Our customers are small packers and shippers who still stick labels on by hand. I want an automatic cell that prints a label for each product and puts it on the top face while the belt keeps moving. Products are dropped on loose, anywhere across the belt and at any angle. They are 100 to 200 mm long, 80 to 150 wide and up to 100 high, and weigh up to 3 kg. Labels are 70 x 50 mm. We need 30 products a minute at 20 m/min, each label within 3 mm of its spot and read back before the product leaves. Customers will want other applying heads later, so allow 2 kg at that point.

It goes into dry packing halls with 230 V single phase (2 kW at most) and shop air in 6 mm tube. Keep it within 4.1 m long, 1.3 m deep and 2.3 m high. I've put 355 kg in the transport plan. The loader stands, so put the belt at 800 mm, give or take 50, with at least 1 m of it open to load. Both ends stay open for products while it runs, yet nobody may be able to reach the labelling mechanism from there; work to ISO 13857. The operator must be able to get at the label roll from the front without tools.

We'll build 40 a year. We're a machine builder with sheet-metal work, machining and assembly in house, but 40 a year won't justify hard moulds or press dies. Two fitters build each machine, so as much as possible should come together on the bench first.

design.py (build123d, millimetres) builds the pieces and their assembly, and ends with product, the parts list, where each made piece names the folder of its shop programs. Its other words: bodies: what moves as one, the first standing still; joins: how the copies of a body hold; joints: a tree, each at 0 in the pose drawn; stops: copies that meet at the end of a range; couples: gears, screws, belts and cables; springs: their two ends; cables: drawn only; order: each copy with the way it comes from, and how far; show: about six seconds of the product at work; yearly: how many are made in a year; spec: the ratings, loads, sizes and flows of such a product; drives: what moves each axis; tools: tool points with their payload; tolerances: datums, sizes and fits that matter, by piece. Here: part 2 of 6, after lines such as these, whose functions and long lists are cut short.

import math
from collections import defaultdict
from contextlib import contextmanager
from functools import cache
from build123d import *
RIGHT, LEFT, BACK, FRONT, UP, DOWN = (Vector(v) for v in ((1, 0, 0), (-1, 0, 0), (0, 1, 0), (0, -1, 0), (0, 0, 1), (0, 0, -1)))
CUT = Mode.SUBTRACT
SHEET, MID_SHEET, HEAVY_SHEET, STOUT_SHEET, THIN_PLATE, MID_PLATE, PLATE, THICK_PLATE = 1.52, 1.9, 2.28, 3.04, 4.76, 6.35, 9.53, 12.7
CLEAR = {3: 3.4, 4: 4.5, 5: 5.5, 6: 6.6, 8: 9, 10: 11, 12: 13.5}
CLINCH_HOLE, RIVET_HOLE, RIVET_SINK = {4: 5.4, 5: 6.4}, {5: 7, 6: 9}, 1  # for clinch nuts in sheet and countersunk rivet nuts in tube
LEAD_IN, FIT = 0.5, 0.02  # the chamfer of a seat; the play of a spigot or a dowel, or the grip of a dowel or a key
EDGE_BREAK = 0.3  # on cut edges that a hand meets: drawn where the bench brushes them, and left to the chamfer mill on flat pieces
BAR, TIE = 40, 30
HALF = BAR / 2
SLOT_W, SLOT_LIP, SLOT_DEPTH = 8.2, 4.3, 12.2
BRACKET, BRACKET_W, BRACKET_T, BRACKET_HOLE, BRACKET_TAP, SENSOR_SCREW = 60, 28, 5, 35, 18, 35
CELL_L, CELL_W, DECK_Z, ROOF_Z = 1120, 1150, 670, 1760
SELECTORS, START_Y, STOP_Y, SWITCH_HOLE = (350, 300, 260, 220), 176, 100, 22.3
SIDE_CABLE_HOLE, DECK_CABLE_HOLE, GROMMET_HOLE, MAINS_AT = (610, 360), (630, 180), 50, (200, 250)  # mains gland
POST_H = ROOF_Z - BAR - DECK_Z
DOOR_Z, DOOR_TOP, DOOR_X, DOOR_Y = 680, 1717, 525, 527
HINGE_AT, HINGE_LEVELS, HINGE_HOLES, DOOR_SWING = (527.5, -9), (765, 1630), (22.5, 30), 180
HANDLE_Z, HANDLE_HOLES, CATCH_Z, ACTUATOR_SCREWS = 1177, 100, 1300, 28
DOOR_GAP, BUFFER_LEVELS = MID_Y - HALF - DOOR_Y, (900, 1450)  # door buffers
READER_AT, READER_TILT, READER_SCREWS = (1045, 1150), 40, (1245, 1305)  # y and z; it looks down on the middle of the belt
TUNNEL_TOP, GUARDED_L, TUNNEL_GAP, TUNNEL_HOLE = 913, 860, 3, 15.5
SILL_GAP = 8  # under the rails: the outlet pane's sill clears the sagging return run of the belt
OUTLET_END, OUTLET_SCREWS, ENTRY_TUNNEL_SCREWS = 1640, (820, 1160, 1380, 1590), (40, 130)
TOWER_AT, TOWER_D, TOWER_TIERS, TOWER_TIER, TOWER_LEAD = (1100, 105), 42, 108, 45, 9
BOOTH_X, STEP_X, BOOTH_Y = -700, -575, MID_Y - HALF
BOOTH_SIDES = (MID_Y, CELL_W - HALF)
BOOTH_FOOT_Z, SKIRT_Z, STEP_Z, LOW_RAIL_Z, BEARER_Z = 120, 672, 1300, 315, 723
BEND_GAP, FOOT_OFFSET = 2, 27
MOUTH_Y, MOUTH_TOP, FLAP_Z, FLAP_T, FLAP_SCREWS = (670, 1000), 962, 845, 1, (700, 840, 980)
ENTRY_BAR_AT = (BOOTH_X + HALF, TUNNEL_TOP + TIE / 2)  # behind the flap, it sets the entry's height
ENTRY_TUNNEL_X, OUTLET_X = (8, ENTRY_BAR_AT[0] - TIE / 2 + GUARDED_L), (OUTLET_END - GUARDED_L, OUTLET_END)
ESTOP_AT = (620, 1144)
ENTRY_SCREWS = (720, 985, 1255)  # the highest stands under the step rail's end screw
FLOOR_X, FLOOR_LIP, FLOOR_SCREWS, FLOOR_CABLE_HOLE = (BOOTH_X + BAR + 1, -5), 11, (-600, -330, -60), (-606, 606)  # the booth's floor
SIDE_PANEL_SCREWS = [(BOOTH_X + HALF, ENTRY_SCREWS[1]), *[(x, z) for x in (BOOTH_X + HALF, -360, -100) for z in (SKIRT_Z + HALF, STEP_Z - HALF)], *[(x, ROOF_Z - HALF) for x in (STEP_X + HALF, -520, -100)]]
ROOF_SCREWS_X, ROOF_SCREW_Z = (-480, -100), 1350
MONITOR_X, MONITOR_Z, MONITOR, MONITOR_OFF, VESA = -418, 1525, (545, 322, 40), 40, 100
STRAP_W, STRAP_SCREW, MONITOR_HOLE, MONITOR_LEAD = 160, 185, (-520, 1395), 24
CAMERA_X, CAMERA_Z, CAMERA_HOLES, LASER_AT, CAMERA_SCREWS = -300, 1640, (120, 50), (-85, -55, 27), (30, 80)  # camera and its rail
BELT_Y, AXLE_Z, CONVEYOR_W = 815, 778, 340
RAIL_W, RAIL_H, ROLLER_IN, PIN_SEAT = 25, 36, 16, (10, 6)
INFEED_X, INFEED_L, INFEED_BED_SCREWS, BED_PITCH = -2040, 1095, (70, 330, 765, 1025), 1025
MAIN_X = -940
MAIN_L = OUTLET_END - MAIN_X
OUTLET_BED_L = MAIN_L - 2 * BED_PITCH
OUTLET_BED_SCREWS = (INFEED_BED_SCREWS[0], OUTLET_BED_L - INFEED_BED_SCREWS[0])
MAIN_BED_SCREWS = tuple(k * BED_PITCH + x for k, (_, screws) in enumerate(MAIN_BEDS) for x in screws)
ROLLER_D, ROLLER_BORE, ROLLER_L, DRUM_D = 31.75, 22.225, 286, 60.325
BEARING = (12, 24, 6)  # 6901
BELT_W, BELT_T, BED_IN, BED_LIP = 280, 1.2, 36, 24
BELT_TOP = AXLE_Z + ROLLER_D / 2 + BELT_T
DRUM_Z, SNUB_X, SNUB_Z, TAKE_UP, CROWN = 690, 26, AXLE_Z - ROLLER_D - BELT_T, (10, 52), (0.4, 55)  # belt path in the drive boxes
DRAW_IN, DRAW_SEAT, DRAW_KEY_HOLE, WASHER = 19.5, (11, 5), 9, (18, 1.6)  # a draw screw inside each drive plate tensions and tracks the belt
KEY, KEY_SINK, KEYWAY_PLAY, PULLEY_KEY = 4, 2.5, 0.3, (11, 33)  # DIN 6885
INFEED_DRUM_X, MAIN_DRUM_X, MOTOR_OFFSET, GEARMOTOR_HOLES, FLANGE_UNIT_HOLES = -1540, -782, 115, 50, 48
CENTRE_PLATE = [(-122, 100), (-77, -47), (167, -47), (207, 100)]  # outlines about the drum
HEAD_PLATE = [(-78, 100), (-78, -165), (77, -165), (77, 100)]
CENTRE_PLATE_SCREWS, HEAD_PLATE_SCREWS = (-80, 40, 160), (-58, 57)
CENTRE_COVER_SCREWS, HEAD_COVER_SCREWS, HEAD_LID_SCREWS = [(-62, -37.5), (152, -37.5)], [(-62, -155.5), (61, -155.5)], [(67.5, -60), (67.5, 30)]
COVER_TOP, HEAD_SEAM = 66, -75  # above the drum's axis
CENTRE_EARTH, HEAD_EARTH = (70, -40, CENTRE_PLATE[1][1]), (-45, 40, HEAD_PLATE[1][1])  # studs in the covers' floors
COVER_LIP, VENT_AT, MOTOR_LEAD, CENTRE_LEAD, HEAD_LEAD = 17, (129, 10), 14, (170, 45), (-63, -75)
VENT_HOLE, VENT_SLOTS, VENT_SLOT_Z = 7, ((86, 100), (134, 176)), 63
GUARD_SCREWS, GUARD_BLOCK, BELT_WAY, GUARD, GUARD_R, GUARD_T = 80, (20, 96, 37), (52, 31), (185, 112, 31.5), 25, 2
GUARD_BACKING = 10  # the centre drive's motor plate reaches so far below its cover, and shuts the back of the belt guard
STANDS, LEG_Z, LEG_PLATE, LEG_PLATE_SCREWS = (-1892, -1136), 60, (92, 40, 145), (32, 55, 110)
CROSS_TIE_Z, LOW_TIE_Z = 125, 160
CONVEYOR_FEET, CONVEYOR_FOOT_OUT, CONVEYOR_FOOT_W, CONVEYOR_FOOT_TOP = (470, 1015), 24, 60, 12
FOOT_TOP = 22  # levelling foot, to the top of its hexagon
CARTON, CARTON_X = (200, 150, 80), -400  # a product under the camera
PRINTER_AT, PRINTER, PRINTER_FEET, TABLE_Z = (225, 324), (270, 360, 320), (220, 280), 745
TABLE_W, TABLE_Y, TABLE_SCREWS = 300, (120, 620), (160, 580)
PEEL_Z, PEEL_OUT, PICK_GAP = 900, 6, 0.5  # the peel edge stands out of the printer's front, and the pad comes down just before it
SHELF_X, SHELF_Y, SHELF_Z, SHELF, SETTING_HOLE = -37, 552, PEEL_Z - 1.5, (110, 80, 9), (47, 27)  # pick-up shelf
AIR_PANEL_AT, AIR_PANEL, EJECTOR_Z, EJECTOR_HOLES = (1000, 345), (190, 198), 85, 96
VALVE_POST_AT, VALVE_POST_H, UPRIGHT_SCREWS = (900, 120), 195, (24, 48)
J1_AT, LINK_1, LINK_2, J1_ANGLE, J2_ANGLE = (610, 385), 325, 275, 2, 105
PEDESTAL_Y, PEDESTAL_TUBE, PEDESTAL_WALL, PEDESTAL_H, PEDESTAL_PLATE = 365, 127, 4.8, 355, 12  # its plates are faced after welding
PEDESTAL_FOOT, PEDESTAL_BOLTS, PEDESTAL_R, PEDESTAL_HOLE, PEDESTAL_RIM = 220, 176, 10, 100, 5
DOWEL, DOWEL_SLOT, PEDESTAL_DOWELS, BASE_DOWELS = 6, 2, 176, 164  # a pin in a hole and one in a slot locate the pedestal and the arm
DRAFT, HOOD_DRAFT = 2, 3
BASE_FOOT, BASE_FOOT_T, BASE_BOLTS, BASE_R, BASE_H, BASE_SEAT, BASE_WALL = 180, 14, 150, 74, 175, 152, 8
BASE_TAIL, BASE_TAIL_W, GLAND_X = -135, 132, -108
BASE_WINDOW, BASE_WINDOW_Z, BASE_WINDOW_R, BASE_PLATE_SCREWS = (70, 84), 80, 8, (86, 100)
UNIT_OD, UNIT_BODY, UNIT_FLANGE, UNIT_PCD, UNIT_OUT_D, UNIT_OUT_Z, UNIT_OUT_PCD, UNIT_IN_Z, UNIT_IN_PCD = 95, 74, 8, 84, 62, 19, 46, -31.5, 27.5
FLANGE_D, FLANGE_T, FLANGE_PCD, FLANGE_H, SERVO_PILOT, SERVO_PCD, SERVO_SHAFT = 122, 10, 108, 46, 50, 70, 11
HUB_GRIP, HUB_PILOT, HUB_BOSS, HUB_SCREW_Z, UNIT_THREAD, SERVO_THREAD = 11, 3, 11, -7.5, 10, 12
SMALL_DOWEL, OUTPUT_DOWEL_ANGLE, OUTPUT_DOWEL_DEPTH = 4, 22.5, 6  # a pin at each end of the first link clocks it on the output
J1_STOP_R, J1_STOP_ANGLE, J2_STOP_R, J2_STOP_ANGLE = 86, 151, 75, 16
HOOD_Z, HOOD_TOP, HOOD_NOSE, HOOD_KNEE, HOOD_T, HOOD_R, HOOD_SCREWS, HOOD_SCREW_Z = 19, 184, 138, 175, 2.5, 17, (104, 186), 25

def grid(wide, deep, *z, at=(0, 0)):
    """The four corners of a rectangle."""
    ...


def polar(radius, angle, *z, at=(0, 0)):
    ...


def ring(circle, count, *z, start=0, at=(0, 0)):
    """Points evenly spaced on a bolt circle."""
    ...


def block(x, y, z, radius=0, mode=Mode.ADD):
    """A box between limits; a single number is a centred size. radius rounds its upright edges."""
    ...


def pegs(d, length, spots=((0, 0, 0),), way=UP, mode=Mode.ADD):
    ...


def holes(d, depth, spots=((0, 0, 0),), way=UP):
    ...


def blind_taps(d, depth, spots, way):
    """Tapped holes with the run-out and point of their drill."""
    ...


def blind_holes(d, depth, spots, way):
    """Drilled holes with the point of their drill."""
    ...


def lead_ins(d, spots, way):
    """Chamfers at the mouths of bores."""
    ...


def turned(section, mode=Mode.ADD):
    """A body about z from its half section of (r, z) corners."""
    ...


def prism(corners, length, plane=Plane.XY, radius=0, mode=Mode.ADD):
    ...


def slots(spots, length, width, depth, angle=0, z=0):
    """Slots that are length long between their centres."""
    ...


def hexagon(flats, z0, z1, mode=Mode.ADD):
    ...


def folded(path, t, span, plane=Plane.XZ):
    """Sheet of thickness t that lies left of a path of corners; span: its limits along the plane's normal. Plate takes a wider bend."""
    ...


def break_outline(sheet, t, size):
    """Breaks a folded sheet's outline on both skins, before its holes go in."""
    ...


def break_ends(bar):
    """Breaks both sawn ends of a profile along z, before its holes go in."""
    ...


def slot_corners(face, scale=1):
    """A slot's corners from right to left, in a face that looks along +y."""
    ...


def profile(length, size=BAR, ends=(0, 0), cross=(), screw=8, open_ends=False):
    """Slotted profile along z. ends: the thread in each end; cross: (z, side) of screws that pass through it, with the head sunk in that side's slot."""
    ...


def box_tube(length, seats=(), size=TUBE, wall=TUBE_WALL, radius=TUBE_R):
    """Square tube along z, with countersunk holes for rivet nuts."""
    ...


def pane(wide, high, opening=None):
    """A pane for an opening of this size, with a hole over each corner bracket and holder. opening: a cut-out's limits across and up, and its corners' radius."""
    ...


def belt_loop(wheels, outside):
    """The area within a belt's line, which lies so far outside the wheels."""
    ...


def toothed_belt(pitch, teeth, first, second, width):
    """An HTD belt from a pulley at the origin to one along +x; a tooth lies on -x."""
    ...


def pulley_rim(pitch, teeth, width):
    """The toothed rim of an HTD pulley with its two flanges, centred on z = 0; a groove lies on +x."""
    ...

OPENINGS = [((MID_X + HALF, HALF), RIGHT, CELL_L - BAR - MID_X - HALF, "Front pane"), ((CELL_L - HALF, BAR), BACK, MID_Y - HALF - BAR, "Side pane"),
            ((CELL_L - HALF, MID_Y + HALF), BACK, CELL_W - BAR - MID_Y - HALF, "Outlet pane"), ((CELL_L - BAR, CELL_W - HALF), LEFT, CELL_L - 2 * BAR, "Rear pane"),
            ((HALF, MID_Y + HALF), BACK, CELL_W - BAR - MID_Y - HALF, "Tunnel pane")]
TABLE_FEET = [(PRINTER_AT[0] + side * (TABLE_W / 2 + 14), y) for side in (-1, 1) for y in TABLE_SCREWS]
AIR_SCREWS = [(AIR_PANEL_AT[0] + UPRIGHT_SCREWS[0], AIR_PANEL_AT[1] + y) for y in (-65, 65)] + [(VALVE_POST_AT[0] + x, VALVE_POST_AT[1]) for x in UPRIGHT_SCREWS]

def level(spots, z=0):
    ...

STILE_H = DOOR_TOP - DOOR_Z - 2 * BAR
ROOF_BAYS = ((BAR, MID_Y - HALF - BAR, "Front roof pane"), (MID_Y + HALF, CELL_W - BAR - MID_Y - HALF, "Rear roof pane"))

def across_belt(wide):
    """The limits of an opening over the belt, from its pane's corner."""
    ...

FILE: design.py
@cache
def make_outlet_pane():
    """It shuts the room round the conveyor and the outlet tunnel."""
    window = (AXLE_Z - RAIL_H / 2 - SILL_GAP - DECK_Z, TUNNEL_TOP + THIN_PLATE + TUNNEL_GAP - DECK_Z)
    return pane(OPENINGS[2][2], POST_H, (across_belt(CONVEYOR_W + 2 * (THIN_PLATE + TUNNEL_GAP)), window, TUNNEL_GAP))


def belt_tunnel(span, screws):
    """A hood over the belt, whose walls lie on the conveyor's rails."""
    w, foot, top = CONVEYOR_W / 2, -RAIL_H / 2, TUNNEL_TOP - AXLE_Z
    folded([(-w, foot), (-w, top), (w, top), (w, foot)], THIN_PLATE, span, Plane.YZ)
    holes(TUNNEL_HOLE, 2 * (w + THIN_PLATE), [(x, -w - THIN_PLATE, 0) for x in screws], BACK)


@cache
def make_entry_tunnel():
    """It carries the booth's guard on into the cell"""
    with BuildPart() as tunnel:
        belt_tunnel(ENTRY_TUNNEL_X, ENTRY_TUNNEL_SCREWS)
    return tunnel.part


@cache
def make_outlet_tunnel():
    """It is clear, and the code reader looks through its roof"""
    with BuildPart() as tunnel:
        belt_tunnel(OUTLET_X, OUTLET_SCREWS)
        with BuildSketch(Plane.XZ):  # notches for the conveyor's feet
            with Locations((CONVEYOR_FEET[-1], -RAIL_H / 2)):
                RectangleRounded(CONVEYOR_FOOT_W + 2 * TUNNEL_GAP, RAIL_H + 2 * (CONVEYOR_FOOT_TOP + TUNNEL_GAP), 5)
        extrude(amount=CONVEYOR_W, both=True, mode=CUT)
    return tunnel.part


@cache
def make_rear_pane():
    return pane(OPENINGS[3][2], POST_H)


@cache
def make_front_roof_pane():
    return pane(CELL_L - 2 * BAR, ROOF_BAYS[0][1])


@cache
def make_rear_roof_pane():
    return pane(CELL_L - 2 * BAR, ROOF_BAYS[1][1])


@cache
def make_door_front_pane():
    return pane(DOOR_X - 2 * BAR, STILE_H)


@cache
def make_door_side_pane():
    return pane(DOOR_Y - 2 * BAR, STILE_H)


def hinge_leaf(side, knuckles):
    """One leaf about the pin, which lies along z; its back bears on the profile."""
    face = -HINGE_AT[1]
    block(tuple(sorted((side * 8.5, side * 38))), (face - THIN_PLATE, face), 100)
    for z0, z1 in knuckles:
        pegs(16, z1 - z0, [(0, 0, z0)])
        block(tuple(sorted((0, side * 12))), (face - THIN_PLATE, face), (z0, z1))
    holes(CLEAR[6], THIN_PLATE, [(side * HINGE_HOLES[0], face, z) for z in (-HINGE_HOLES[1], HINGE_HOLES[1])], FRONT)


@cache
def make_hinge_fixed_leaf():
    with BuildPart() as leaf:
        hinge_leaf(1, [(-50, -20), (20, 50)])
        pegs(8, 60, [(0, 0, -30)])
    return leaf.part


@cache
def make_hinge_door_leaf():
    with BuildPart() as leaf:
        hinge_leaf(-1, [(-19.9, 19.9)])
        holes(8.1, 50, [(0, 0, -25)])
    return leaf.part


@cache
def make_door_handle():
    with BuildPart() as handle:
        with BuildSketch(Plane.XZ):
            RectangleRounded(HANDLE_HOLES + 18, 90, 16)
            RectangleRounded(HANDLE_HOLES - 18, 66, 8, mode=CUT)
            Rectangle(200, 50, align=(Align.CENTER, Align.MAX), mode=CUT)
        extrude(amount=8, both=True)
        ends = [(x, 0, 0) for x in (-HANDLE_HOLES / 2, HANDLE_HOLES / 2)]
        holes(CLEAR[6], BRACKET_T, ends)
        holes(11, 45, [(x, y, BRACKET_T) for x, y, _ in ends])
    return handle.part


def slot_sensor(x, y, high):
    """A sensor's case with a foot for two screws along x."""
    block(x, y, (0, high), 3)
    block(2 * SENSOR_SCREW + 16, 18, (0, BRACKET_T), 4)
    holes(CLEAR[6], BRACKET_T, ring(2 * SENSOR_SCREW, 2, 0))


@cache
def make_door_interlock():
    with BuildPart() as switch:
        slot_sensor(50, (-14, 55), 26)
        block(50, (HALF - 2, 55), (0, DOOR_GAP), mode=CUT)  # the door passes clear of it
    return switch.part


@cache
def make_door_buffer():
    """A pad whose ribbed foot snaps into the post's slot."""
    neck = SLOT_W / 2 + 0.1
    half = [(15, DOOR_GAP), (17, 0), (neck, 0), (neck, -SLOT_LIP), (neck + 0.7, -SLOT_LIP), (neck - 1, -10)]
    with BuildPart() as buffer:
        prism(half + [(-y, z) for y, z in half[::-1]], 60, Plane.YZ.offset(-30))
    return buffer.part


@cache
def make_door_actuator():
    with BuildPart() as keeper:
        block(50, 22, (0, 22), 3)
        holes(CLEAR[6], BRACKET_T, ring(ACTUATOR_SCREWS, 2, 0))
        holes(11, 22, ring(ACTUATOR_SCREWS, 2, BRACKET_T))
    return keeper.part


@cache
def make_pane_tag():
    with BuildPart() as tag:
        pegs(20, 3)
    return tag.part


@cache
def make_pane_interlock():
    with BuildPart() as switch:
        slot_sensor(54, 26, 25)
    return switch.part


@cache
def make_code_reader():
    with BuildPart() as reader:
        slot_sensor(56, (-32, 12), 55)
        pegs(26, 8, [(0, -32, 32)], FRONT)
    return reader.part


READER_HOLES = ring(2 * SENSOR_SCREW, 2, start=-READER_TILT, at=READER_AT)


@cache
def make_reader_bracket():
    """It hangs from the rear post, past the pane's holder, and tilts the reader toward the belt."""
    post, low, top = CELL_W - HALF, READER_SCREWS[0] - 16, READER_SCREWS[1] + 16
    near, far = (polar(SENSOR_SCREW + 14, angle - READER_TILT, at=READER_AT) for angle in (180, 0))
    foot = [polar(14, 270 - READER_TILT, at=end) for end in (near, far)]
    with BuildPart() as plate:
        prism([(post + 12, low), (post + 12, top), (post - 18, top), polar(14, 90 - READER_TILT, at=near), *foot, polar(14, 90 - READER_TILT, at=far), (post - 30, low)], THIN_PLATE, radius=4)
        holes(CLEAR[6], THIN_PLATE, [(post, z, 0) for z in READER_SCREWS])
        holes(6, THIN_PLATE, level(READER_HOLES))
    return plate.part


@cache
def make_tower_base():
    with BuildPart() as base:
        slot_sensor(30, 30, 10)
        turned([(0, 0), (9, 0), (9, 55), (TOWER_D / 2, 65), (TOWER_D / 2, TOWER_TIERS), (0, TOWER_TIERS)])
    return base.part


@cache
def make_tower_tier():
    with BuildPart() as tier:
        pegs(TOWER_D, TOWER_TIER)
        chamfer(tier.edges().filter_by(GeomType.CIRCLE), 1)
    return tier.part


# ---------------------------------------------------------------- Camera booth

BOOTH_RAIL_L, BOOTH_SPAN = -BOOTH_X - BAR, BOOTH_SIDES[1] - BOOTH_SIDES[0] - BAR
UPPER_POSTS = (STEP_X + HALF, MONITOR_X)
TOP_RAIL_X = STEP_X + BEND_GAP
NOTCH_Y = (BELT_Y - CONVEYOR_W / 2 - 4, MOUTH_Y[1])


@cache
def make_booth_post():
    cross = [(SKIRT_Z + HALF, LEFT), (STEP_Z - HALF, LEFT), *[(z, side) for z in (BEARER_Z, ENTRY_BAR_AT[1]) for side in (FRONT, BACK)]]
    return profile(STEP_Z - BOOTH_FOOT_Z, ends=(8, 0), cross=[(z - BOOTH_FOOT_Z, side) for z, side in cross])


@cache
def make_booth_low_rail():
    return profile(BOOTH_RAIL_L - BEND_GAP)


@cache
def make_booth_skirt_rail():
    return profile(BOOTH_RAIL_L, ends=(8, 0))  # frame behind the booth's panels


@cache
def make_booth_step_rail():
    return profile(BOOTH_RAIL_L, ends=(8, 0), cross=[(x + BOOTH_RAIL_L, FRONT) for x in UPPER_POSTS])


@cache
def make_booth_upper_post():
    return profile(ROOF_Z - BAR - STEP_Z, ends=(8, 8))


@cache
def make_booth_top_rail():
    cross = [*[(x, BACK) for x in UPPER_POSTS], (CAMERA_X, LEFT), (CAMERA_X, RIGHT)]
    return profile(-TOP_RAIL_X, cross=[(x - TOP_RAIL_X, side) for x, side in cross])


@cache
def make_booth_cross_rail():
    return profile(BOOTH_SPAN, ends=(8, 8))


@cache
def make_entry_bar():
    return profile(BOOTH_SPAN, TIE, (8, 8))


@cache
def make_foot_plate():
    with BuildPart() as plate:
        block((-HALF, FOOT_OFFSET + HALF), BAR, (-PLATE, 0), 4)
        holes(CLEAR[8], PLATE, way=DOWN)
        holes(12, PLATE, [(FOOT_OFFSET, 0, 0)], DOWN)
    return plate.part


@cache
def make_booth_side_panel():
    x0, x1, step, top = BOOTH_X - SHEET, STEP_X - SHEET, STEP_Z + BEND_GAP + SHEET, ROOF_Z + SHEET
    with BuildPart() as panel:
        prism([(x0, SKIRT_Z), (0, SKIRT_Z), (0, top), (x1, top), (x1, step), (x0, step)], SHEET, radius=3)
        holes(CLEAR[6], SHEET, level(SIDE_PANEL_SCREWS))
        holes(CLEAR[6], SHEET, [(MONITOR_X, MONITOR_Z + z, 0) for z in (-STRAP_SCREW, STRAP_SCREW)])
        holes(MONITOR_LEAD, SHEET, level([MONITOR_HOLE]))  # monitor leads
    return panel.part


@cache
def make_entry_panel(edge=EDGE_BREAK):
    step = STEP_Z + BEND_GAP
    with BuildPart() as panel:
        folded([(0, SKIRT_Z), (0, step), (STEP_X - SHEET - BOOTH_X, step)], SHEET, (-CELL_W, -BOOTH_Y))
        mouth = [(NOTCH_Y[0], 0), (NOTCH_Y[1], 0), (MOUTH_Y[1], MOUTH_TOP), (MOUTH_Y[0], MOUTH_TOP), (MOUTH_Y[0], BELT_TOP + 7), (NOTCH_Y[0], BELT_TOP + 7)]
        prism(mouth, -SHEET, Plane.YZ, 3, CUT)
        break_outline(panel, SHEET, edge)
        holes(CLEAR[6], SHEET, [(0, y, z) for y in BOOTH_SIDES for z in ENTRY_SCREWS], LEFT)
        holes(CLEAR[4], SHEET, [(0, y, MOUTH_TOP + 12) for y in FLAP_SCREWS], LEFT)
        holes(SWITCH_HOLE, SHEET, [(0, *ESTOP_AT)], LEFT)
    return panel.part


@cache
def make_booth_roof(edge=EDGE_BREAK):
    with BuildPart() as roof:
        folded([(0, STEP_Z + BEND_GAP), (0, ROOF_Z), (-STEP_X, ROOF_Z)], SHEET, (-CELL_W, -BOOTH_Y))
        break_outline(roof, SHEET, edge)
        holes(CLEAR[6], SHEET, [(0, y, ROOF_SCREW_Z) for y in BOOTH_SIDES], LEFT)
        holes(CLEAR[6], SHEET, [(x - STEP_X, y, ROOF_Z) for x in ROOF_SCREWS_X for y in BOOTH_SIDES])
    return roof.part


@cache
def make_booth_floor():
    """Keeps hands from the opening into the cell; its lip at the entry shuts the slot under the conveyor's bearer."""
    x0, x1, y0, y1 = *FLOOR_X, BOOTH_SIDES[0] + HALF + 1, BOOTH_SIDES[1] - HALF - 1
    with BuildPart() as floor:
        folded([(x0, BEARER_Z - HALF - SKIRT_Z + MID_SHEET), (x0, 0), (x1, 0), (x1, FLOOR_LIP + MID_SHEET)], MID_SHEET, (-y1, -y0))
        block((x0 + 8, x1 - 8), (BOOTH_Y, CELL_W), (0, MID_SHEET))
        holes(CLEAR[6], MID_SHEET, [(x, y, 0) for x in FLOOR_SCREWS for y in BOOTH_SIDES])
        holes(GROMMET_HOLE, MID_SHEET, level([FLOOR_CABLE_HOLE]))
    return floor.part


def flap_strip(low, t, hole):
    with BuildPart() as strip:
        block((MOUTH_Y[0] - 2, MOUTH_Y[1] + 2), (low, MOUTH_TOP + 22), (0, t), 2)
        holes(hole, t, [(y, MOUTH_TOP + 12, 0) for y in FLAP_SCREWS])
    return strip.part


@cache
def make_entry_flap():
    return flap_strip(FLAP_Z, FLAP_T, CLEAR[4])


@cache
def make_flap_clamp():
    return flap_strip(MOUTH_TOP + 2, THIN_PLATE, 4)


@cache
def make_monitor_strap(edge=EDGE_BREAK):
    end, knee, rise = STRAP_SCREW + 18, STRAP_SCREW - 20, MONITOR_OFF - SHEET - MID_SHEET
    with BuildPart() as strap:
        folded([(-end, 0), (-knee, 0), (-knee, rise), (knee, rise), (knee, 0), (end, 0)], MID_SHEET, (-STRAP_W / 2, STRAP_W / 2), Plane.YZ)
        break_outline(strap, MID_SHEET, edge)
        holes(CLEAR[6], MID_SHEET, [(0, -STRAP_SCREW, 0), (0, STRAP_SCREW, 0)])
        holes(CLEAR[4], MID_SHEET, grid(VESA, VESA, rise))  # VESA 100
    return strap.part


@cache
def make_monitor():
    w, h, deep = MONITOR
    with BuildPart() as case:
        block(w - 140, h - 80, (0, deep - 18), 20)
        block(w, h, (deep - 18, deep), 5)
        block(w - 22, (20 - h / 2, h / 2 - 9), (deep - 2, deep), mode=CUT)
        holes(4, 10, grid(VESA, VESA, 0))
    return case.part


@cache
def make_monitor_screen():
    w, h, deep = MONITOR
    with BuildPart() as screen:
        block(w - 25, (21.5 - h / 2, h / 2 - 10.5), (deep - 2, deep - 1))
    return screen.part


@cache
def make_camera_plate():
    """An angle under the cross rail, which holds the camera along the belt, so that its laser line lies across it."""
    rail = ROOF_Z - BAR - CAMERA_Z
    with BuildPart() as plate:
        folded([(CAMERA_SCREWS[1] + 16, rail), (0, rail), (0, -45)], THIN_PLATE, (-75, 75), Plane.YZ)
        holes(CLEAR[5], THIN_PLATE, [(x, 0, z) for x, z in grid(*CAMERA_HOLES)], BACK)
        holes(CLEAR[6], THIN_PLATE, [(0, y, rail) for y in CAMERA_SCREWS], DOWN)
    return plate.part


@cache
def make_3d_camera():
    with BuildPart() as camera:
        prism([(-110, 50), (-110, -55), (-60, -55), (-45, -42), (45, -42), (75, -60), (110, -45), (110, 50)], 55, radius=4)
        holes(26, 3, [LASER_AT], BACK)  # laser window
        holes(5, 10, grid(*CAMERA_HOLES, 0))
    return camera.part


@cache
def make_trigger_sensor():
    with BuildPart() as sensor:
        block(20, (-10, 60), (0, BRACKET_T), 3)
        block(14, (26, 58), (0, 24), 2)
        holes(CLEAR[6], BRACKET_T)
    return sensor.part


# ---------------------------------------------------------------- Conveyors

NEAR_Y, FAR_Y = BELT_Y - CONVEYOR_W / 2, BELT_Y + CONVEYOR_W / 2
LEG_H = AXLE_Z - RAIL_H / 2 - LEG_Z
SEAT_R, JOURNAL_R, SEAT_L = BEARING[1] / 2 - 0.005, BEARING[0] / 2 - 0.005, BEARING[2]  # bearing seats, near M7 and g6
END_PLAY = 0.4  # at each end of a roller, whose inner rings slide on their pins
PIN_SHOULDER, SNUB_SHOULDER = (CONVEYOR_W - ROLLER_L) / 2 - RAIL_W, (CONVEYOR_W - ROLLER_L) / 2
STUB_IN, STUB_COLLAR, PULLEY_OUT, SNUB_THREAD, INSERT_L, INSERT_SCREW_Z = 30, 8.5, 21, 10, 18, 15
STUB_END = SNUB_SHOULDER + MID_PLATE + PULLEY_OUT + 10
KEY_FLOOR, DRAW_Z = BEARING[0] / 2 - KEY_SINK, SNUB_SHOULDER - DRAW_IN
ROLLER_SECTION = [(ROLLER_BORE / 2, SEAT_L), (SEAT_R, SEAT_L), (SEAT_R, 0.4), (SEAT_R + 0.4, 0), (ROLLER_D / 2, 0)]
ROLLER_SECTION += [(r, ROLLER_L - z) for r, z in ROLLER_SECTION[::-1]]
ROLLER_PIN_SECTION = [(0, -SEAT_L), (5.6, -SEAT_L), (JOURNAL_R, 0.4 - SEAT_L), (JOURNAL_R, END_PLAY), (7.5, END_PLAY), (7.5, PIN_SHOULDER), (4.98, PIN_SHOULDER), (4.98, PIN_SHOULDER + 5), (4.5, PIN_SHOULDER + 5.5), (0, PIN_SHOULDER + 5.5)]
SNUB_PIN_SECTION = [*ROLLER_PIN_SECTION[:5], (7.5, SNUB_SHOULDER - 0.4), (7.1, SNUB_SHOULDER), (0, SNUB_SHOULDER)]


def stub_section(end):
    """A drum's stub shaft: 0.04 tight in the drum, then a collar and the journal, on which bearing and pulley slide."""
    return [(0, -STUB_IN), (5.5, -STUB_IN), (6.02, 1.5 - STUB_IN), (6.02, 0), (7.5, 0), (7.5, STUB_COLLAR), (JOURNAL_R, STUB_COLLAR), (JOURNAL_R, end - 0.5), (5.5, end), (0, end)]


def rail_section():
    with BuildSketch() as section:
        with Locations((0, -RAIL_W / 2)):
            RectangleRounded(RAIL_H, RAIL_W, 1.5)
        Polygon(*slot_corners(0), align=None, mode=CUT)
        with Locations((-11.5, -18), (11.5, -18)):
            Rectangle(7, 8, mode=CUT)
    return section.sketch


def conveyor_rail(length, bed_screws):
    """Along z, with its slot on y = 0. The M4 screws of bed and rollers lie in the slot."""
    rollers = (ROLLER_IN, length - ROLLER_IN)
    with BuildPart() as rail:
        extrude(rail_section(), length)
        break_ends(rail)
        holes(CLEAR[4], RAIL_W, [(0, 0, z) for z in rollers + bed_screws], FRONT)
        blind_holes(*PIN_SEAT, [(0, -RAIL_W, z) for z in rollers], BACK)
    return rail.part


@cache
def make_infeed_rail():
    return conveyor_rail(INFEED_L, INFEED_BED_SCREWS)


@cache
def make_main_rail():
    return conveyor_rail(MAIN_L, MAIN_BED_SCREWS)


def slider_bed(length, screws):
    w, top = CONVEYOR_W / 2 - RAIL_W, ROLLER_D / 2  # under the belt
    with BuildPart() as bed:
        folded([(w, top - BED_LIP), (w, top), (-w, top), (-w, top - BED_LIP)], SHEET, (BED_IN, length - BED_IN), Plane.YZ)
        holes(CLINCH_HOLE[4], 2 * w, [(x, -w, 0) for x in screws], BACK)
    return bed.part


@cache
def make_slider_bed():
    return slider_bed(INFEED_L, INFEED_BED_SCREWS)


@cache
def make_outlet_bed():
    return slider_bed(OUTLET_BED_L, OUTLET_BED_SCREWS)


def conveyor_belt(length, drum):
    r = ROLLER_D / 2
    snubs = [(drum + side * SNUB_X, SNUB_Z - AXLE_Z, -r - BELT_T) for side in (1, -1)]
    wheels = [(ROLLER_IN, 0, r), (length - ROLLER_IN, 0, r), snubs[0], (drum, DRUM_Z - AXLE_Z, DRUM_D / 2), snubs[1]]
    with BuildPart() as belt:
        extrude(belt_loop(wheels, BELT_T), BELT_W / 2, both=True)
        extrude(belt_loop(wheels, 0), BELT_W / 2, both=True, mode=CUT)
    return belt.part


@cache
def make_infeed_belt():
    return conveyor_belt(INFEED_L, INFEED_DRUM_X - INFEED_X)


@cache
def make_main_belt():
    return conveyor_belt(MAIN_L, MAIN_DRUM_X - MAIN_X)


@cache
def make_roller():
    with BuildPart() as roller:
        turned(ROLLER_SECTION)
    return roller.part


@cache
def make_roller_pin():
    with BuildPart() as pin:
        turned(ROLLER_PIN_SECTION)
        holes(4, 20, [(0, 0, -SEAT_L)])
    return pin.part


def snub_pin():
    turned(SNUB_PIN_SECTION)
    blind_taps(6, SNUB_THREAD, [(0, 0, SNUB_SHOULDER)], DOWN)


@cache
def make_snub_pin():
    """The fixed snub roller's pin, on which the draw screw's head bears."""
    with BuildPart() as pin:
        snub_pin()
        holes(CLEAR[6], 20, [(-10, 0, DRAW_Z)], RIGHT)
        holes(DRAW_SEAT[0], 5, [(-DRAW_SEAT[1], 0, DRAW_Z)], LEFT)
    return pin.part


@cache
def make_tension_pin():
    """The sliding snub roller's pin, which is the draw screw's nut."""
    with BuildPart() as pin:
        snub_pin()
        holes(6, 20, [(-10, 0, DRAW_Z)], RIGHT)
    return pin.part


@cache
def make_large_washer():
    with BuildPart() as washer:
        pegs(*WASHER)
        holes(6.4, WASHER[1])
    return washer.part


def key_plan(floor, start, width):
    """A pulley's round-ended key, or its seat, along z at this height above the shaft's axis; start: z of the drive plate's inner face."""
    with BuildSketch(Plane.YZ.offset(floor)) as plan:
        with Locations((0, start + sum(PULLEY_KEY) / 2)):
            SlotCenterToCenter(PULLEY_KEY[1] - PULLEY_KEY[0] - KEY, width, rotation=90)
    return plan.sketch


@cache
def make_pulley_key():
    with BuildPart() as key:
        extrude(key_plan(KEY_FLOOR, 0, KEY), KEY)
    return key.part


@cache
def make_roller_bearing_inner_ring():
    with BuildPart() as race:
        pegs(15.8, SEAT_L)
        holes(BEARING[0], SEAT_L)
    return race.part


@cache
def make_roller_bearing_outer_ring():
    with BuildPart() as race:
        pegs(BEARING[1], SEAT_L)
        holes(15.9, SEAT_L)
    return race.part


DRUM_END = [(DRUM_D / 2 - CROWN[0], 0), (DRUM_D / 2, CROWN[1])]  # the crown keeps the belt in the middle


@cache
def make_drum():
    with BuildPart() as drum:
        turned([(0, 0), *DRUM_END, *[(r, ROLLER_L - z) for r, z in DRUM_END[::-1]], (0, ROLLER_L)])
        for z, way in ((0, UP), (ROLLER_L, DOWN)):
            holes(12, STUB_IN + 1, [(0, 0, z)], way)
            holes(11.7, STUB_IN + 3, [(0, 0, z)], way)
    return drum.part


@cache
def make_idle_stub():
    with BuildPart() as stub:
        turned(stub_section(SNUB_SHOULDER - 1))
    return stub.part


@cache
def make_drive_stub():
    with BuildPart() as stub:
        turned(stub_section(STUB_END))
        extrude(key_plan(KEY_FLOOR, SNUB_SHOULDER, KEY - FIT), KEY, mode=CUT)
    return stub.part


@cache
def make_drum_bearing_housing():
    with BuildPart() as housing:
        prism([(-38, 0), (0, -22), (38, 0), (0, 22)], 5.5, radius=7)
        pegs(34, 12)
        holes(17.1, 12)
        holes(7, 6, [(x, 0, 0) for x in (-FLANGE_UNIT_HOLES / 2, FLANGE_UNIT_HOLES / 2)])
    return housing.part


INSERT_SCREWS = (RIGHT, BACK)


@cache
def make_drum_bearing_insert():
    with BuildPart() as insert:
        pegs(17, INSERT_L - 1, [(0, 0, 1)])
        holes(BEARING[0], INSERT_L)
        for way in INSERT_SCREWS:
            holes(4, 10, [(0, 0, INSERT_SCREW_Z)], way)
    return insert.part

def drive_plate(outline, rail_screws, cover_screws, motor_angle=None):
    """A drive box's side, about the drum. With motor_angle: the side that carries the motor, which lies that way from the drum."""
    prism(outline, MID_PLATE, radius=4)
    holes(CLEAR[6], MID_PLATE, [(x, AXLE_Z - DRUM_Z, 0) for x in rail_screws] + [(-SNUB_X, SNUB_Z - DRUM_Z, 0)])
    slots([(sum(TAKE_UP) / 2, SNUB_Z - DRUM_Z)], TAKE_UP[1] - TAKE_UP[0], CLEAR[6], MID_PLATE)  # this snub roller takes up 55 of belt
    holes(CLEAR[4], MID_PLATE, level(cover_screws))
    holes(6, MID_PLATE, ring(FLANGE_UNIT_HOLES, 2, 0))
    if motor_angle is not None:
        motor = polar(MOTOR_OFFSET, motor_angle)
        holes(16, MID_PLATE)
        slots([motor], 4, 20, MID_PLATE, motor_angle)
        slots(grid(GEARMOTOR_HOLES, GEARMOTOR_HOLES, at=motor), 4, CLEAR[5], MID_PLATE, motor_angle)
        holes(5, MID_PLATE, ring(GUARD_SCREWS, 2, 0, start=motor_angle + 90, at=polar(MOTOR_OFFSET / 2, motor_angle)))


@cache
def make_centre_drive_front_plate():
    with BuildPart() as plate:
        drive_plate(CENTRE_PLATE, CENTRE_PLATE_SCREWS, CENTRE_COVER_SCREWS)
        holes(VENT_HOLE, MID_PLATE, level([VENT_AT]) + ring(24, 6, 0, at=VENT_AT) + ring(47, 12, 0, start=15, at=VENT_AT))
        for x0, x1 in VENT_SLOTS:
            slots([((x0 + x1) / 2, VENT_SLOT_Z)], x1 - x0, CLEAR[6], MID_PLATE)
    return plate.part


@cache
def make_centre_drive_motor_plate():
    a, b, c, d = (Vector(p) for p in CENTRE_PLATE)
    longer = GUARD_BACKING / (a.Y - b.Y)
    with BuildPart() as plate:
        drive_plate([a, b + (b - a) * longer, c + (c - d) * longer, d], CENTRE_PLATE_SCREWS, CENTRE_COVER_SCREWS, 0)
        holes(MOTOR_LEAD, MID_PLATE, level([CENTRE_LEAD]))  # motor lead
    return plate.part


@cache
def make_head_drive_motor_plate():
    with BuildPart() as plate:
        drive_plate(HEAD_PLATE, HEAD_PLATE_SCREWS, HEAD_COVER_SCREWS + HEAD_LID_SCREWS, -90)
        holes(MOTOR_LEAD, MID_PLATE, level([HEAD_LEAD]))
    return plate.part


@cache
def make_head_drive_rear_plate():
    with BuildPart() as plate:
        drive_plate(HEAD_PLATE, HEAD_PLATE_SCREWS, HEAD_COVER_SCREWS + HEAD_LID_SCREWS)
    return plate.part


def drive_cover(outline, screws, heights, stud, edge):
    """A trough that follows a drive plate's lower edges up to two heights, with a lip for clinch nuts at each side."""
    a, b, c, d = (Vector(p) for p in outline)
    w, floor = CONVEYOR_W / 2, b.Y
    path = [b + (a - b) * ((heights[0] - floor) / (a.Y - floor)), b, c, c + (d - c) * ((heights[1] - floor) / (d.Y - floor))]
    with BuildPart() as cover:
        folded(path, MID_SHEET, (2 * MID_SHEET - w, w - 2 * MID_SHEET))
        break_outline(cover, MID_SHEET, edge)
        with BuildPart() as lips:
            folded([(-w, floor + COVER_LIP), (-w, floor), (w, floor), (w, floor + COVER_LIP)], MID_SHEET, (b.X + 8, c.X - 8), Plane.YZ)
            break_outline(lips, MID_SHEET, edge)
        holes(CLINCH_HOLE[4], 2 * w, [(x, -w, z) for x, z in screws], BACK)
        holes(5, MID_SHEET, [stud])
        wall, inward = b + (a - b) * ((SNUB_Z - DRUM_Z - floor) / (a.Y - floor)), UP.cross(b - a).normalized()
        holes(DRAW_KEY_HOLE, MID_SHEET, [(wall.X, side * (w - DRAW_IN), wall.Y) for side in (1, -1)], (inward.X, 0, inward.Y))  # for the draw screws' key
    return cover.part


@cache
def make_centre_drive_cover(edge=EDGE_BREAK):
    return drive_cover(CENTRE_PLATE, CENTRE_COVER_SCREWS, (COVER_TOP, COVER_TOP), CENTRE_EARTH, edge)


@cache
def make_head_drive_cover(edge=EDGE_BREAK):
    return drive_cover(HEAD_PLATE, HEAD_COVER_SCREWS, (COVER_TOP, HEAD_SEAM), HEAD_EARTH, edge)


@cache
def make_head_drive_lid(edge=EDGE_BREAK):
    """Keeps fingers from the drum on the side toward the booth"""
    w, x = CONVEYOR_W / 2, HEAD_PLATE[-1][0]
    with BuildPart() as lid:
        folded([(x - COVER_LIP, -w), (x, -w), (x, w), (x - COVER_LIP, w)], MID_SHEET, (HEAD_SEAM + 1, COVER_TOP), Plane.XY)
        break_outline(lid, MID_SHEET, edge)
        holes(CLINCH_HOLE[4], 2 * w, [(u, -w, z) for u, z in HEAD_LID_SCREWS], BACK)
    return lid.part


@cache
def make_belt_gearmotor():
    with BuildPart() as case:
        block(60, 60, (-70, 0), 4)
        block(42, 42, (-150, -70), 5)
        holes(12.1, 30, way=DOWN)
        holes(5, 12, grid(GEARMOTOR_HOLES, GEARMOTOR_HOLES, 0), DOWN)
    return case.part


@cache
def make_belt_gearmotor_shaft():
    with BuildPart() as shaft:
        pegs(2 * JOURNAL_R, 66, [(0, 0, -29.9)])
        extrude(key_plan(KEY_FLOOR, 0, KEY - FIT), KEY, mode=CUT)
    return shaft.part


def motor_pulley(pitch, teeth, width, hub, bore):
    """A pulley with its hub toward -z, and a set screw thread along +x."""
    with BuildPart() as pulley:
        pulley_rim(pitch, teeth, width)
        pegs(hub, 7, [(0, 0, -width / 2 - 1.5)], DOWN)
        holes(bore, 60, [(0, 0, -30)])
        holes(4, hub, [(0, 0, -width / 2 - 5)], RIGHT)
    return pulley.part


@cache
def make_drum_pulley():
    with BuildPart() as pulley:
        add(motor_pulley(5, 24, 16, 26, 12))
        block((0, KEY_FLOOR + KEY + KEYWAY_PLAY), KEY + FIT, 60, mode=CUT)
    return pulley.part


@cache
def make_drum_belt():
    return toothed_belt(5, 70, 24, 24, 15)


@cache
def make_guard_block():
    thick, long, high = GUARD_BLOCK
    with BuildPart() as bridge:
        block(thick, long, (0, high), 3)
        block(thick, BELT_WAY[0], (0, BELT_WAY[1]), mode=CUT)
        holes(CLEAR[5], high, ring(GUARD_SCREWS, 2, 0, start=90))
    return bridge.part


def guard_form(inset=0, below=0):
    """The belt guard's outer form, or the form so far inside it, carried on so far below its rim."""
    shrink = inset - below * HOOD_SLOPE
    with BuildPart() as form:
        with BuildSketch(Plane.XY.offset(-GUARD[2] - below)):
            RectangleRounded(GUARD[0] - 2 * shrink, GUARD[1] - 2 * shrink, GUARD_R - shrink)
        extrude(amount=GUARD[2] + below + GUARD_T - inset, taper=HOOD_DRAFT)
        fillet(form.faces().sort_by(Axis.Z)[-1].edges(), 5.5 - inset)
    return form.part


@cache
def make_belt_guard():
    with BuildPart() as guard:
        add(guard_form())
        add(guard_form(GUARD_T, 1), mode=CUT)
        holes(CLEAR[5], GUARD_T, ring(GUARD_SCREWS, 2, 0, start=90))
    return guard.part


def cable_bush(hole, bore, wall):
    with BuildPart() as bush:
        turned([(bore / 2, 2), (hole / 2 + 2, 2), (hole / 2 + 2, 0), (hole / 2, 0), (hole / 2, -wall), (hole / 2 + 0.6, -wall), (hole / 2 - 0.4, -wall - 2), (bore / 2, -wall - 2)])
    return bush.part


@cache
def make_motor_lead_grommet():
    return cable_bush(MOTOR_LEAD, 9, MID_PLATE)


@cache
def make_monitor_lead_grommet():
    return cable_bush(MONITOR_LEAD, 19, SHEET)


@cache
def make_blanking_grommet():
    return cable_bush(MONITOR_LEAD, 0, SHEET)


@cache
def make_tower_lead_sleeve():
    with BuildPart() as sleeve:
        pegs(TOWER_LEAD + 0.3, BAR - 2 * SLOT_DEPTH, way=DOWN)
        holes(6, BAR, way=DOWN)
    return sleeve.part


@cache
def make_leg():
    return profile(LEG_H, ends=(12, 0), cross=[(CROSS_TIE_Z - LEG_Z, FRONT), (LOW_TIE_Z - LEG_Z, LEFT), (LOW_TIE_Z - LEG_Z, RIGHT)], open_ends=True)


@cache
def make_cross_tie():
    return profile(CONVEYOR_W - 2 * BAR, TIE, (8, 8))


@cache
def make_low_tie():
    return profile(BOOTH_X - TIE - STANDS[1] - HALF, TIE, (8, 8))


def tie_stub(reach):
    """From a booth post across to a low tie that lies so far from it."""
    return profile(reach + HALF + TIE / 2, TIE, cross=[(HALF, LEFT, 6), (HALF + reach, RIGHT)])


@cache
def make_front_tie_stub():
    return tie_stub(NEAR_Y + HALF - BOOTH_SIDES[0])


@cache
def make_rear_tie_stub():
    return tie_stub(BOOTH_SIDES[1] - FAR_Y + HALF)


LEG_PLATE_HOLES = [(-LEG_PLATE_SCREWS[0], 0), (LEG_PLATE_SCREWS[0], 0), (0, -LEG_PLATE_SCREWS[1]), (0, -LEG_PLATE_SCREWS[2])]


@cache
def make_leg_plate():
    top, foot, high = LEG_PLATE
    with BuildPart() as plate:
        prism([(-top / 2, 12), (-foot / 2, 12 - high), (foot / 2, 12 - high), (top / 2, 12)], HEAVY_SHEET, radius=4)
        holes(CLEAR[6], HEAVY_SHEET, level(LEG_PLATE_HOLES))
    return plate.part


@cache
def make_floor_tab():
    with BuildPart() as tab:
        folded([(-18, FOOT_TOP), (26, FOOT_TOP), (26 + FOOT_TOP, 0), (88, 0)], HEAVY_SHEET, (-17, 17))
        holes(CLEAR[12], 30)
        holes(CLEAR[10], 30, [(71, 0, 0)])  # for a floor anchor
    return tab.part


@cache
def make_conveyor_foot():
    high = AXLE_Z - DECK_Z
    with BuildPart() as foot:
        folded([(0, high + CONVEYOR_FOOT_TOP), (0, 0), (CONVEYOR_FOOT_OUT + 14, 0)], HEAVY_SHEET, (-CONVEYOR_FOOT_W / 2, CONVEYOR_FOOT_W / 2))
        holes(CLEAR[6], HEAVY_SHEET, [(CONVEYOR_FOOT_OUT, 0, 0)])
        holes(CLEAR[6], HEAVY_SHEET, [(0, 0, high)], RIGHT)
    return foot.part


@cache
def make_carton():
    with BuildPart() as carton:
        block(CARTON[0], CARTON[1], (0, CARTON[2]))
    return carton.part


# ---------------------------------------------------------------- Printer and air

PRINTER_FOOT, PRINTER_WINDOW, ROLL_AT = 12, ((-88, 85), (172, 277)), (-45, 185)
SHELF_SCREWS = [(x, SHELF_Y + 10) for x in (-45, 45)]
STAND_SCREWS = [(x, SHELF_Y + 52) for x in (-35, 35)]


@cache
def make_printer_table():
    w, high = TABLE_W / 2, TABLE_Z - DECK_Z - HEAVY_SHEET
    with BuildPart() as table:
        folded([(-w - 26, 0), (-w, 0), (-w, high), (w, high), (w, 0), (w + 26, 0)], HEAVY_SHEET, (-TABLE_Y[1], -TABLE_Y[0]))
        holes(CLEAR[6], HEAVY_SHEET, [(x - PRINTER_AT[0], y, 0) for x, y in TABLE_FEET] + grid(*PRINTER_FEET, high, at=(0, PRINTER_AT[1])))
        holes(CLINCH_HOLE[5], HEAVY_SHEET, [(SHELF_X + x, y, high) for x, y in STAND_SCREWS])
    return table.part


@cache
def make_printer_case():
    w, long, high = PRINTER
    with BuildPart() as case:
        block(w, (-long / 2, long / 2 - 20), (PRINTER_FOOT, PRINTER_FOOT + high))
        fillet(case.edges().filter_by(Axis.Y).group_by(Axis.Z)[-1], 10)
        block((3 - w / 2, 30), (3 - long / 2, long / 2), (PRINTER_FOOT + 6, PRINTER_FOOT + high - 10), mode=CUT)
        block((-w / 2, 3 - w / 2), *PRINTER_WINDOW, mode=CUT)
        block((-w / 2, 0.5 - w / 2), long, (120, 121.5), mode=CUT)  # the side cover's seam
        pegs(24, PRINTER_FOOT, grid(*PRINTER_FEET, 0))
        holes(6, PRINTER_FOOT, grid(*PRINTER_FEET, 0))
    return case.part


@cache
def make_printer_front():
    w, long, high = PRINTER
    mouth = PEEL_Z - TABLE_Z
    with BuildPart() as front:
        block(w, (long / 2 - 20, long / 2), (PRINTER_FOOT, PRINTER_FOOT + high))
        fillet(front.edges().filter_by(Axis.Y).group_by(Axis.Z)[-1], 10)
        block((-100, 25), long, (mouth - 8, mouth + 10), mode=CUT)
        block((45, 120), (long / 2 - 2, long / 2), (240, 300), mode=CUT)  # display
    return front.part


@cache
def make_printer_window():
    with BuildPart() as window:
        block((-PRINTER[0] / 2, 3 - PRINTER[0] / 2), *PRINTER_WINDOW)
    return window.part


@cache
def make_print_engine():
    mouth, edge = PEEL_Z - TABLE_Z, PRINTER[1] / 2 + PEEL_OUT
    with BuildPart() as engine:  # inside the printer
        block((24, 30), (-170, 158), (20, 315))
        pegs(75, 130, [(24, *ROLL_AT)], LEFT)  # roll holder
        pegs(22, 125, [(24, 135, mouth - 11)], LEFT)  # platen
        block((-100, 24), (115, 155), (mouth + 1, mouth + 30))  # print head
        prism([(150, mouth), (150, mouth - 4), (edge - 10, mouth - 4), (edge, mouth - 0.8), (edge, mouth)], 122, Plane.YZ.offset(-98))  # peel plate
        pegs(44, 125, [(24, 70, 280), (24, 125, 240)], LEFT)  # ribbon and its rewinder
        pegs(60, 125, [(24, 85, 65)], LEFT)  # liner rewinder
    return engine.part


@cache
def make_label_roll():
    with BuildPart() as roll:
        pegs(200, 80)
        holes(75, 80)
    return roll.part


@cache
def make_shelf_stand():
    high, web = SHELF_Z - SHELF[2] - TABLE_Z, SHELF_Y + 28
    with BuildPart() as stand:
        folded([(web - 50, high - HEAVY_SHEET), (web, high - HEAVY_SHEET), (web, 0), (web + 34, 0)], HEAVY_SHEET, (-55, 55), Plane.YZ)
        holes(CLEAR[5], HEAVY_SHEET, level(STAND_SCREWS))
        holes(CLEAR[4], HEAVY_SHEET, level(SHELF_SCREWS, high - HEAVY_SHEET))
    return stand.part


SHELF_GROOVES, SHELF_GROOVE, SHELF_RAMP = [9 * k for k in range(-4, 5)], (6.35, 1.5), 2


@cache
def make_label_shelf():
    """Its grey finish is a non-stick PTFE coat"""
    with BuildPart() as shelf:
        block(SHELF[0], SHELF[1], (-SHELF[2], 0))
        chamfer(shelf.edges().group_by(Axis.Z)[-1].sort_by(Axis.Y)[0], SHELF_RAMP)  # lead-in for the label
        for x in SHELF_GROOVES:  # the label's glue lies on the ribs between them only
            block((x - SHELF_GROOVE[0] / 2, x + SHELF_GROOVE[0] / 2), SHELF[1], (-SHELF_GROOVE[1], 0), mode=CUT)
        holes(4, SHELF[2], [(x, y - SHELF_Y, 0) for x, y in SHELF_SCREWS], DOWN)
        holes(10, SHELF[2], level([SETTING_HOLE]), DOWN)  # with the pad off, the plunger's spigot is set in here to find the arm's zero again
    return shelf.part


def upright(wide, high, at, screws, taps):
    """An angle that is screwed to the deck at a place, with its face toward -x."""
    feet = [(x - at[0], y - at[1], 0) for x, y in screws]
    with BuildPart() as angle:
        folded([(0, high), (0, 0), (feet[-1][0] + 14, 0)], MID_PLATE, (-wide / 2, wide / 2))
        holes(CLEAR[6], MID_PLATE, feet)
        holes(5, MID_PLATE, [(0, y, z) for y, z in taps], RIGHT)
    return angle.part


@cache
def make_air_panel():
    return upright(*AIR_PANEL, AIR_PANEL_AT, AIR_SCREWS[:2], [(y, EJECTOR_Z) for y in (-EJECTOR_HOLES / 2, EJECTOR_HOLES / 2)])


@cache
def make_valve_post():
    return upright(24, VALVE_POST_H, VALVE_POST_AT, AIR_SCREWS[2:], [(0, VALVE_POST_H - 60), (0, VALVE_POST_H - 80)])


@cache
def make_vacuum_ejector():
    with BuildPart() as unit:
        block(80, 70, (0, 32), 3)
        block(EJECTOR_HOLES + 14, 20, (0, 2), 3)
        holes(CLEAR[5], 2, ring(EJECTOR_HOLES, 2, 0))
        pegs(12, 12, [(-20, 35, 16), (20, 35, 16)], BACK)
    return unit.part


@cache
def make_air_regulator():
    with BuildPart() as unit:
        block(20, (-30, 50), (0, 2), 3)
        block(44, (25, 58), (0, 34), 4)
        pegs(26, 22, [(0, 42, 34)])
        holes(CLEAR[5], 2, [(0, 0, 0), (0, -20, 0)])
    return unit.part


# ---------------------------------------------------------------- Arm

SLOPE, HOOD_SLOPE = math.tan(math.radians(DRAFT)), math.tan(math.radians(HOOD_DRAFT))
FLANGE_SECTION = [(UNIT_BODY / 2 + 0.5, 0), (FLANGE_D / 2 - 0.5, 0), (FLANGE_D / 2, -0.5), (FLANGE_D / 2, -FLANGE_T), (UNIT_OD / 2 - 0.02, -FLANGE_T), (UNIT_OD / 2 - 0.02, 1 - FLANGE_H),
                  (UNIT_OD / 2 - 1, -FLANGE_H), (SERVO_PILOT / 2 + 0.5, -FLANGE_H), (SERVO_PILOT / 2, 0.5 - FLANGE_H), (SERVO_PILOT / 2, -27), (UNIT_BODY / 2, -27), (UNIT_BODY / 2, -0.5)]
HUB_SECTION = [(SERVO_SHAFT / 2, 17), (10, 17), (10.49, 16.5), (10.49, 0), (17, 0), (17, -4), (10.4, -4), (10.4, -HUB_BOSS), (SERVO_SHAFT / 2 + 0.5, -HUB_BOSS), (SERVO_SHAFT / 2, 0.5 - HUB_BOSS)]
KEYWAY = SERVO_SHAFT / 2 - KEY_SINK + KEY + KEYWAY_PLAY
J1_STOPS = [polar(J1_STOP_R, side * J1_STOP_ANGLE) for side in (1, -1)]
J2_STOPS = [polar(J2_STOP_R, side * J2_STOP_ANGLE) for side in (1, -1)]
SHOULDER_STOP, ELBOW_STOP = (J1_STOP_R, 0), (LINK_1 - J2_STOP_R, 0)  # their mates on the first link
BASE_PLATE_HOLES = [(BASE_TAIL, y, BASE_WINDOW_Z + z) for y, z in grid(*BASE_PLATE_SCREWS)]
LIP_INSET, REBATE_Z = HOOD_T + 0.8, HOOD_Z - 0.5
TIP = (LINK_2, 0)
OUTPUT_DOWEL = polar(UNIT_OUT_PCD / 2, OUTPUT_DOWEL_ANGLE)
CLOCK_PINS = [OUTPUT_DOWEL, polar(UNIT_OUT_PCD / 2, -OUTPUT_DOWEL_ANGLE, at=(LINK_1, 0))]  # in the first link


def dowel_seats(apart, depth, angle=0):
    """A hole and a slot for two pins that stand so far apart."""
    hole, slot = ring(apart, 2, start=angle)
    holes(DOWEL + FIT, depth, level([hole]))
    slots([slot], DOWEL_SLOT, DOWEL + FIT, depth, angle)


def pedestal_foot_blank(stock=0):
    with BuildPart() as plate:
        block(PEDESTAL_FOOT, PEDESTAL_FOOT, (-stock, PEDESTAL_PLATE), 10)
        holes(PEDESTAL_HOLE, THICK_PLATE, [(0, 0, -stock)])
    return plate.part


@cache
def make_pedestal_foot():
    with BuildPart() as plate:
        add(pedestal_foot_blank())
        holes(CLEAR[8], PEDESTAL_PLATE, grid(PEDESTAL_BOLTS, PEDESTAL_BOLTS, 0))
        dowel_seats(PEDESTAL_DOWELS, PEDESTAL_PLATE)
    return plate.part


@cache
def make_pedestal_column():
    return box_tube(PEDESTAL_H, size=PEDESTAL_TUBE, wall=PEDESTAL_WALL, radius=PEDESTAL_R)


def pedestal_top_blank(stock=0):
    """It lies under the whole base, and shuts its wiring room."""
    with BuildPart() as plate:
        block(BASE_FOOT + 2 * PEDESTAL_RIM, (BASE_TAIL - PEDESTAL_RIM, BASE_FOOT / 2 + PEDESTAL_RIM), (0, PEDESTAL_PLATE + stock), 10)
    return plate.part


@cache
def make_pedestal_top():
    with BuildPart() as plate:
        add(pedestal_top_blank())
        holes(8, PEDESTAL_PLATE, grid(BASE_BOLTS, BASE_BOLTS, 0))
        holes(DOWEL - FIT, PEDESTAL_PLATE, ring(BASE_DOWELS, 2, 0))
    return plate.part


CAST_TAIL, TAIL_DRAFT = BASE_TAIL - 5.6, 1.4  # with stock on the connector face


def inside_corners(part):
    """The edges where two faces of a casting meet in a sharp hollow."""
    found = ShapeList()
    for edge in part.edges():
        normals = [face.normal_at(edge @ 0.5) for face in part.faces() if edge in face.edges()]
        if len(normals) == 2 and normals[0].get_angle(normals[1]) > 5 and part.is_inside(edge @ 0.5 + (normals[0] - normals[1]).normalized() * 0.2):
            found.append(edge)
    return found


def base_room(stock=0):
    """The hollow of the base, which a core forms."""
    roof, inner, tail = BASE_SEAT - 12, BASE_R - BASE_WALL, BASE_TAIL + 7.5
    with BuildPart() as room:
        with BuildSketch(Plane((tail / 2, 0, -stock))):
            RectangleRounded(2 * stock * SLOPE - tail, BASE_TAIL_W - 2 * BASE_WALL + 2 * stock * SLOPE, 12)
        extrude(amount=roof + stock, taper=DRAFT)
        fillet(room.faces().sort_by(Axis.Z)[-1].edges(), 3)
        with BuildSketch(Plane.XZ) as half:
            Polygon((0, -stock), (inner + stock * SLOPE, -stock), (inner - roof * SLOPE, roof), (0, roof), align=None)
            fillet(half.vertices().group_by(Axis.Y)[-1].sort_by(Axis.X)[-1], 8)
        revolve()
    return room.part


def base_casting(stock=0):
    """The base as cast; stock lies on the faces that are machined."""
    well = FLANGE_D / 2 - 2.5
    with BuildPart() as casting:
        with BuildSketch(Plane((CAST_TAIL / 2, 0, -stock))):
            flare = 2 * stock * math.tan(math.radians(TAIL_DRAFT))
            RectangleRounded(flare - CAST_TAIL, BASE_TAIL_W + flare, 16)
        extrude(amount=BASE_SEAT + stock, taper=TAIL_DRAFT)
        fillet(casting.faces().sort_by(Axis.Z)[-1].edges(), 4)
        turned([(0, -stock), (BASE_R + stock * SLOPE, -stock), (BASE_R - BASE_H * SLOPE, BASE_H), (0, BASE_H)])
        fillet(casting.faces().sort_by(Axis.Z)[-1].edges(), 3)
        fillet(inside_corners(casting.part), 2)
        with BuildSketch(Plane.XY.offset(-stock)):
            RectangleRounded(BASE_FOOT + 2 * stock * SLOPE, BASE_FOOT + 2 * stock * SLOPE, 15 + stock * SLOPE)
        extrude(amount=BASE_FOOT_T + stock, taper=DRAFT)
        fillet(inside_corners(casting.part).filter_by_position(Axis.Z, BASE_FOOT_T - 1, BASE_FOOT_T + 1), 2.5)
        add(base_room(stock), mode=CUT)
        turned([(0, BASE_SEAT + 2.5), (well - 5, BASE_SEAT + 2.5), (well - 1, BASE_SEAT + 6), (well, BASE_H), (0, BASE_H)], CUT)
    return casting.part


@cache
def make_arm_base():
    with BuildPart() as base:
        add(base_casting())
        holes(FLANGE_D + 1, BASE_H, [(0, 0, BASE_SEAT)])
        holes(UNIT_OD, 20, [(0, 0, BASE_SEAT)], DOWN)
        lead_ins(UNIT_OD, [(0, 0, BASE_SEAT)], DOWN)
        holes(5, 20, ring(FLANGE_PCD, 6, BASE_SEAT, start=30), DOWN)
        holes(10, 14, level(J1_STOPS, BASE_SEAT), DOWN)
        holes(25, 14, [(GLAND_X, 0, BASE_SEAT)], DOWN)
        holes(CLEAR[8], BASE_FOOT_T, grid(BASE_BOLTS, BASE_BOLTS, 0))  # four M8 on a 150 square
        dowel_seats(BASE_DOWELS, BASE_FOOT_T + 1, 90)
        block((BASE_TAIL - 20, BASE_TAIL), 200, (-1, BASE_H), mode=CUT)
        prism([(y, BASE_WINDOW_Z + z) for y, z in (grid(*BASE_WINDOW)[k] for k in (0, 2, 3, 1))], 15, Plane.YZ.offset(BASE_TAIL), BASE_WINDOW_R, CUT)
        holes(4, 15, BASE_PLATE_HOLES, RIGHT)
    return base.part


BASE_SOCKETS, BASE_AIR, PLUG_L = [(-15, 15), (-15, -20)], (20, 0), 30  # power and signal, whose plugs don't fit each other's socket


@cache
def make_connector_plate():
    with BuildPart() as plate:
        block(BASE_PLATE_SCREWS[0] + 14, BASE_PLATE_SCREWS[1] + 14, (0, MID_SHEET), 5)
        holes(CLEAR[4], MID_SHEET, grid(*BASE_PLATE_SCREWS, 0))
        for spot, thread in zip(BASE_SOCKETS, (25, 20)):
            holes(thread + 0.5, MID_SHEET, level([spot]))
        holes(12.5, MID_SHEET, level([BASE_AIR]))
    return plate.part


def arm_socket(thread):
    r = thread / 2
    with BuildPart() as socket:
        turned([(0, -10), (r, -10), (r, 0), (r + 4, 0), (r + 4, 16), (r + 1, 18), (r + 1, 26), (r - 2, PLUG_L), (0, PLUG_L)])
    return socket.part


@cache
def make_arm_socket():
    return arm_socket(20)


@cache
def make_arm_power_socket():
    return arm_socket(25)


@cache
def make_socket_nut():
    with BuildPart() as lock:
        hexagon(30, 0, 4)
        holes(25, 4)
    return lock.part


@cache
def make_air_bulkhead():
    with BuildPart() as fitting:
        hexagon(14, 0, 4)
        pegs(12, 24, [(0, 0, -12)])
        holes(6, 24, [(0, 0, -12)])
    return fitting.part


@cache
def make_bulkhead_nut():
    with BuildPart() as lock:
        hexagon(15, 0, 4)
        holes(12, 4)
    return lock.part
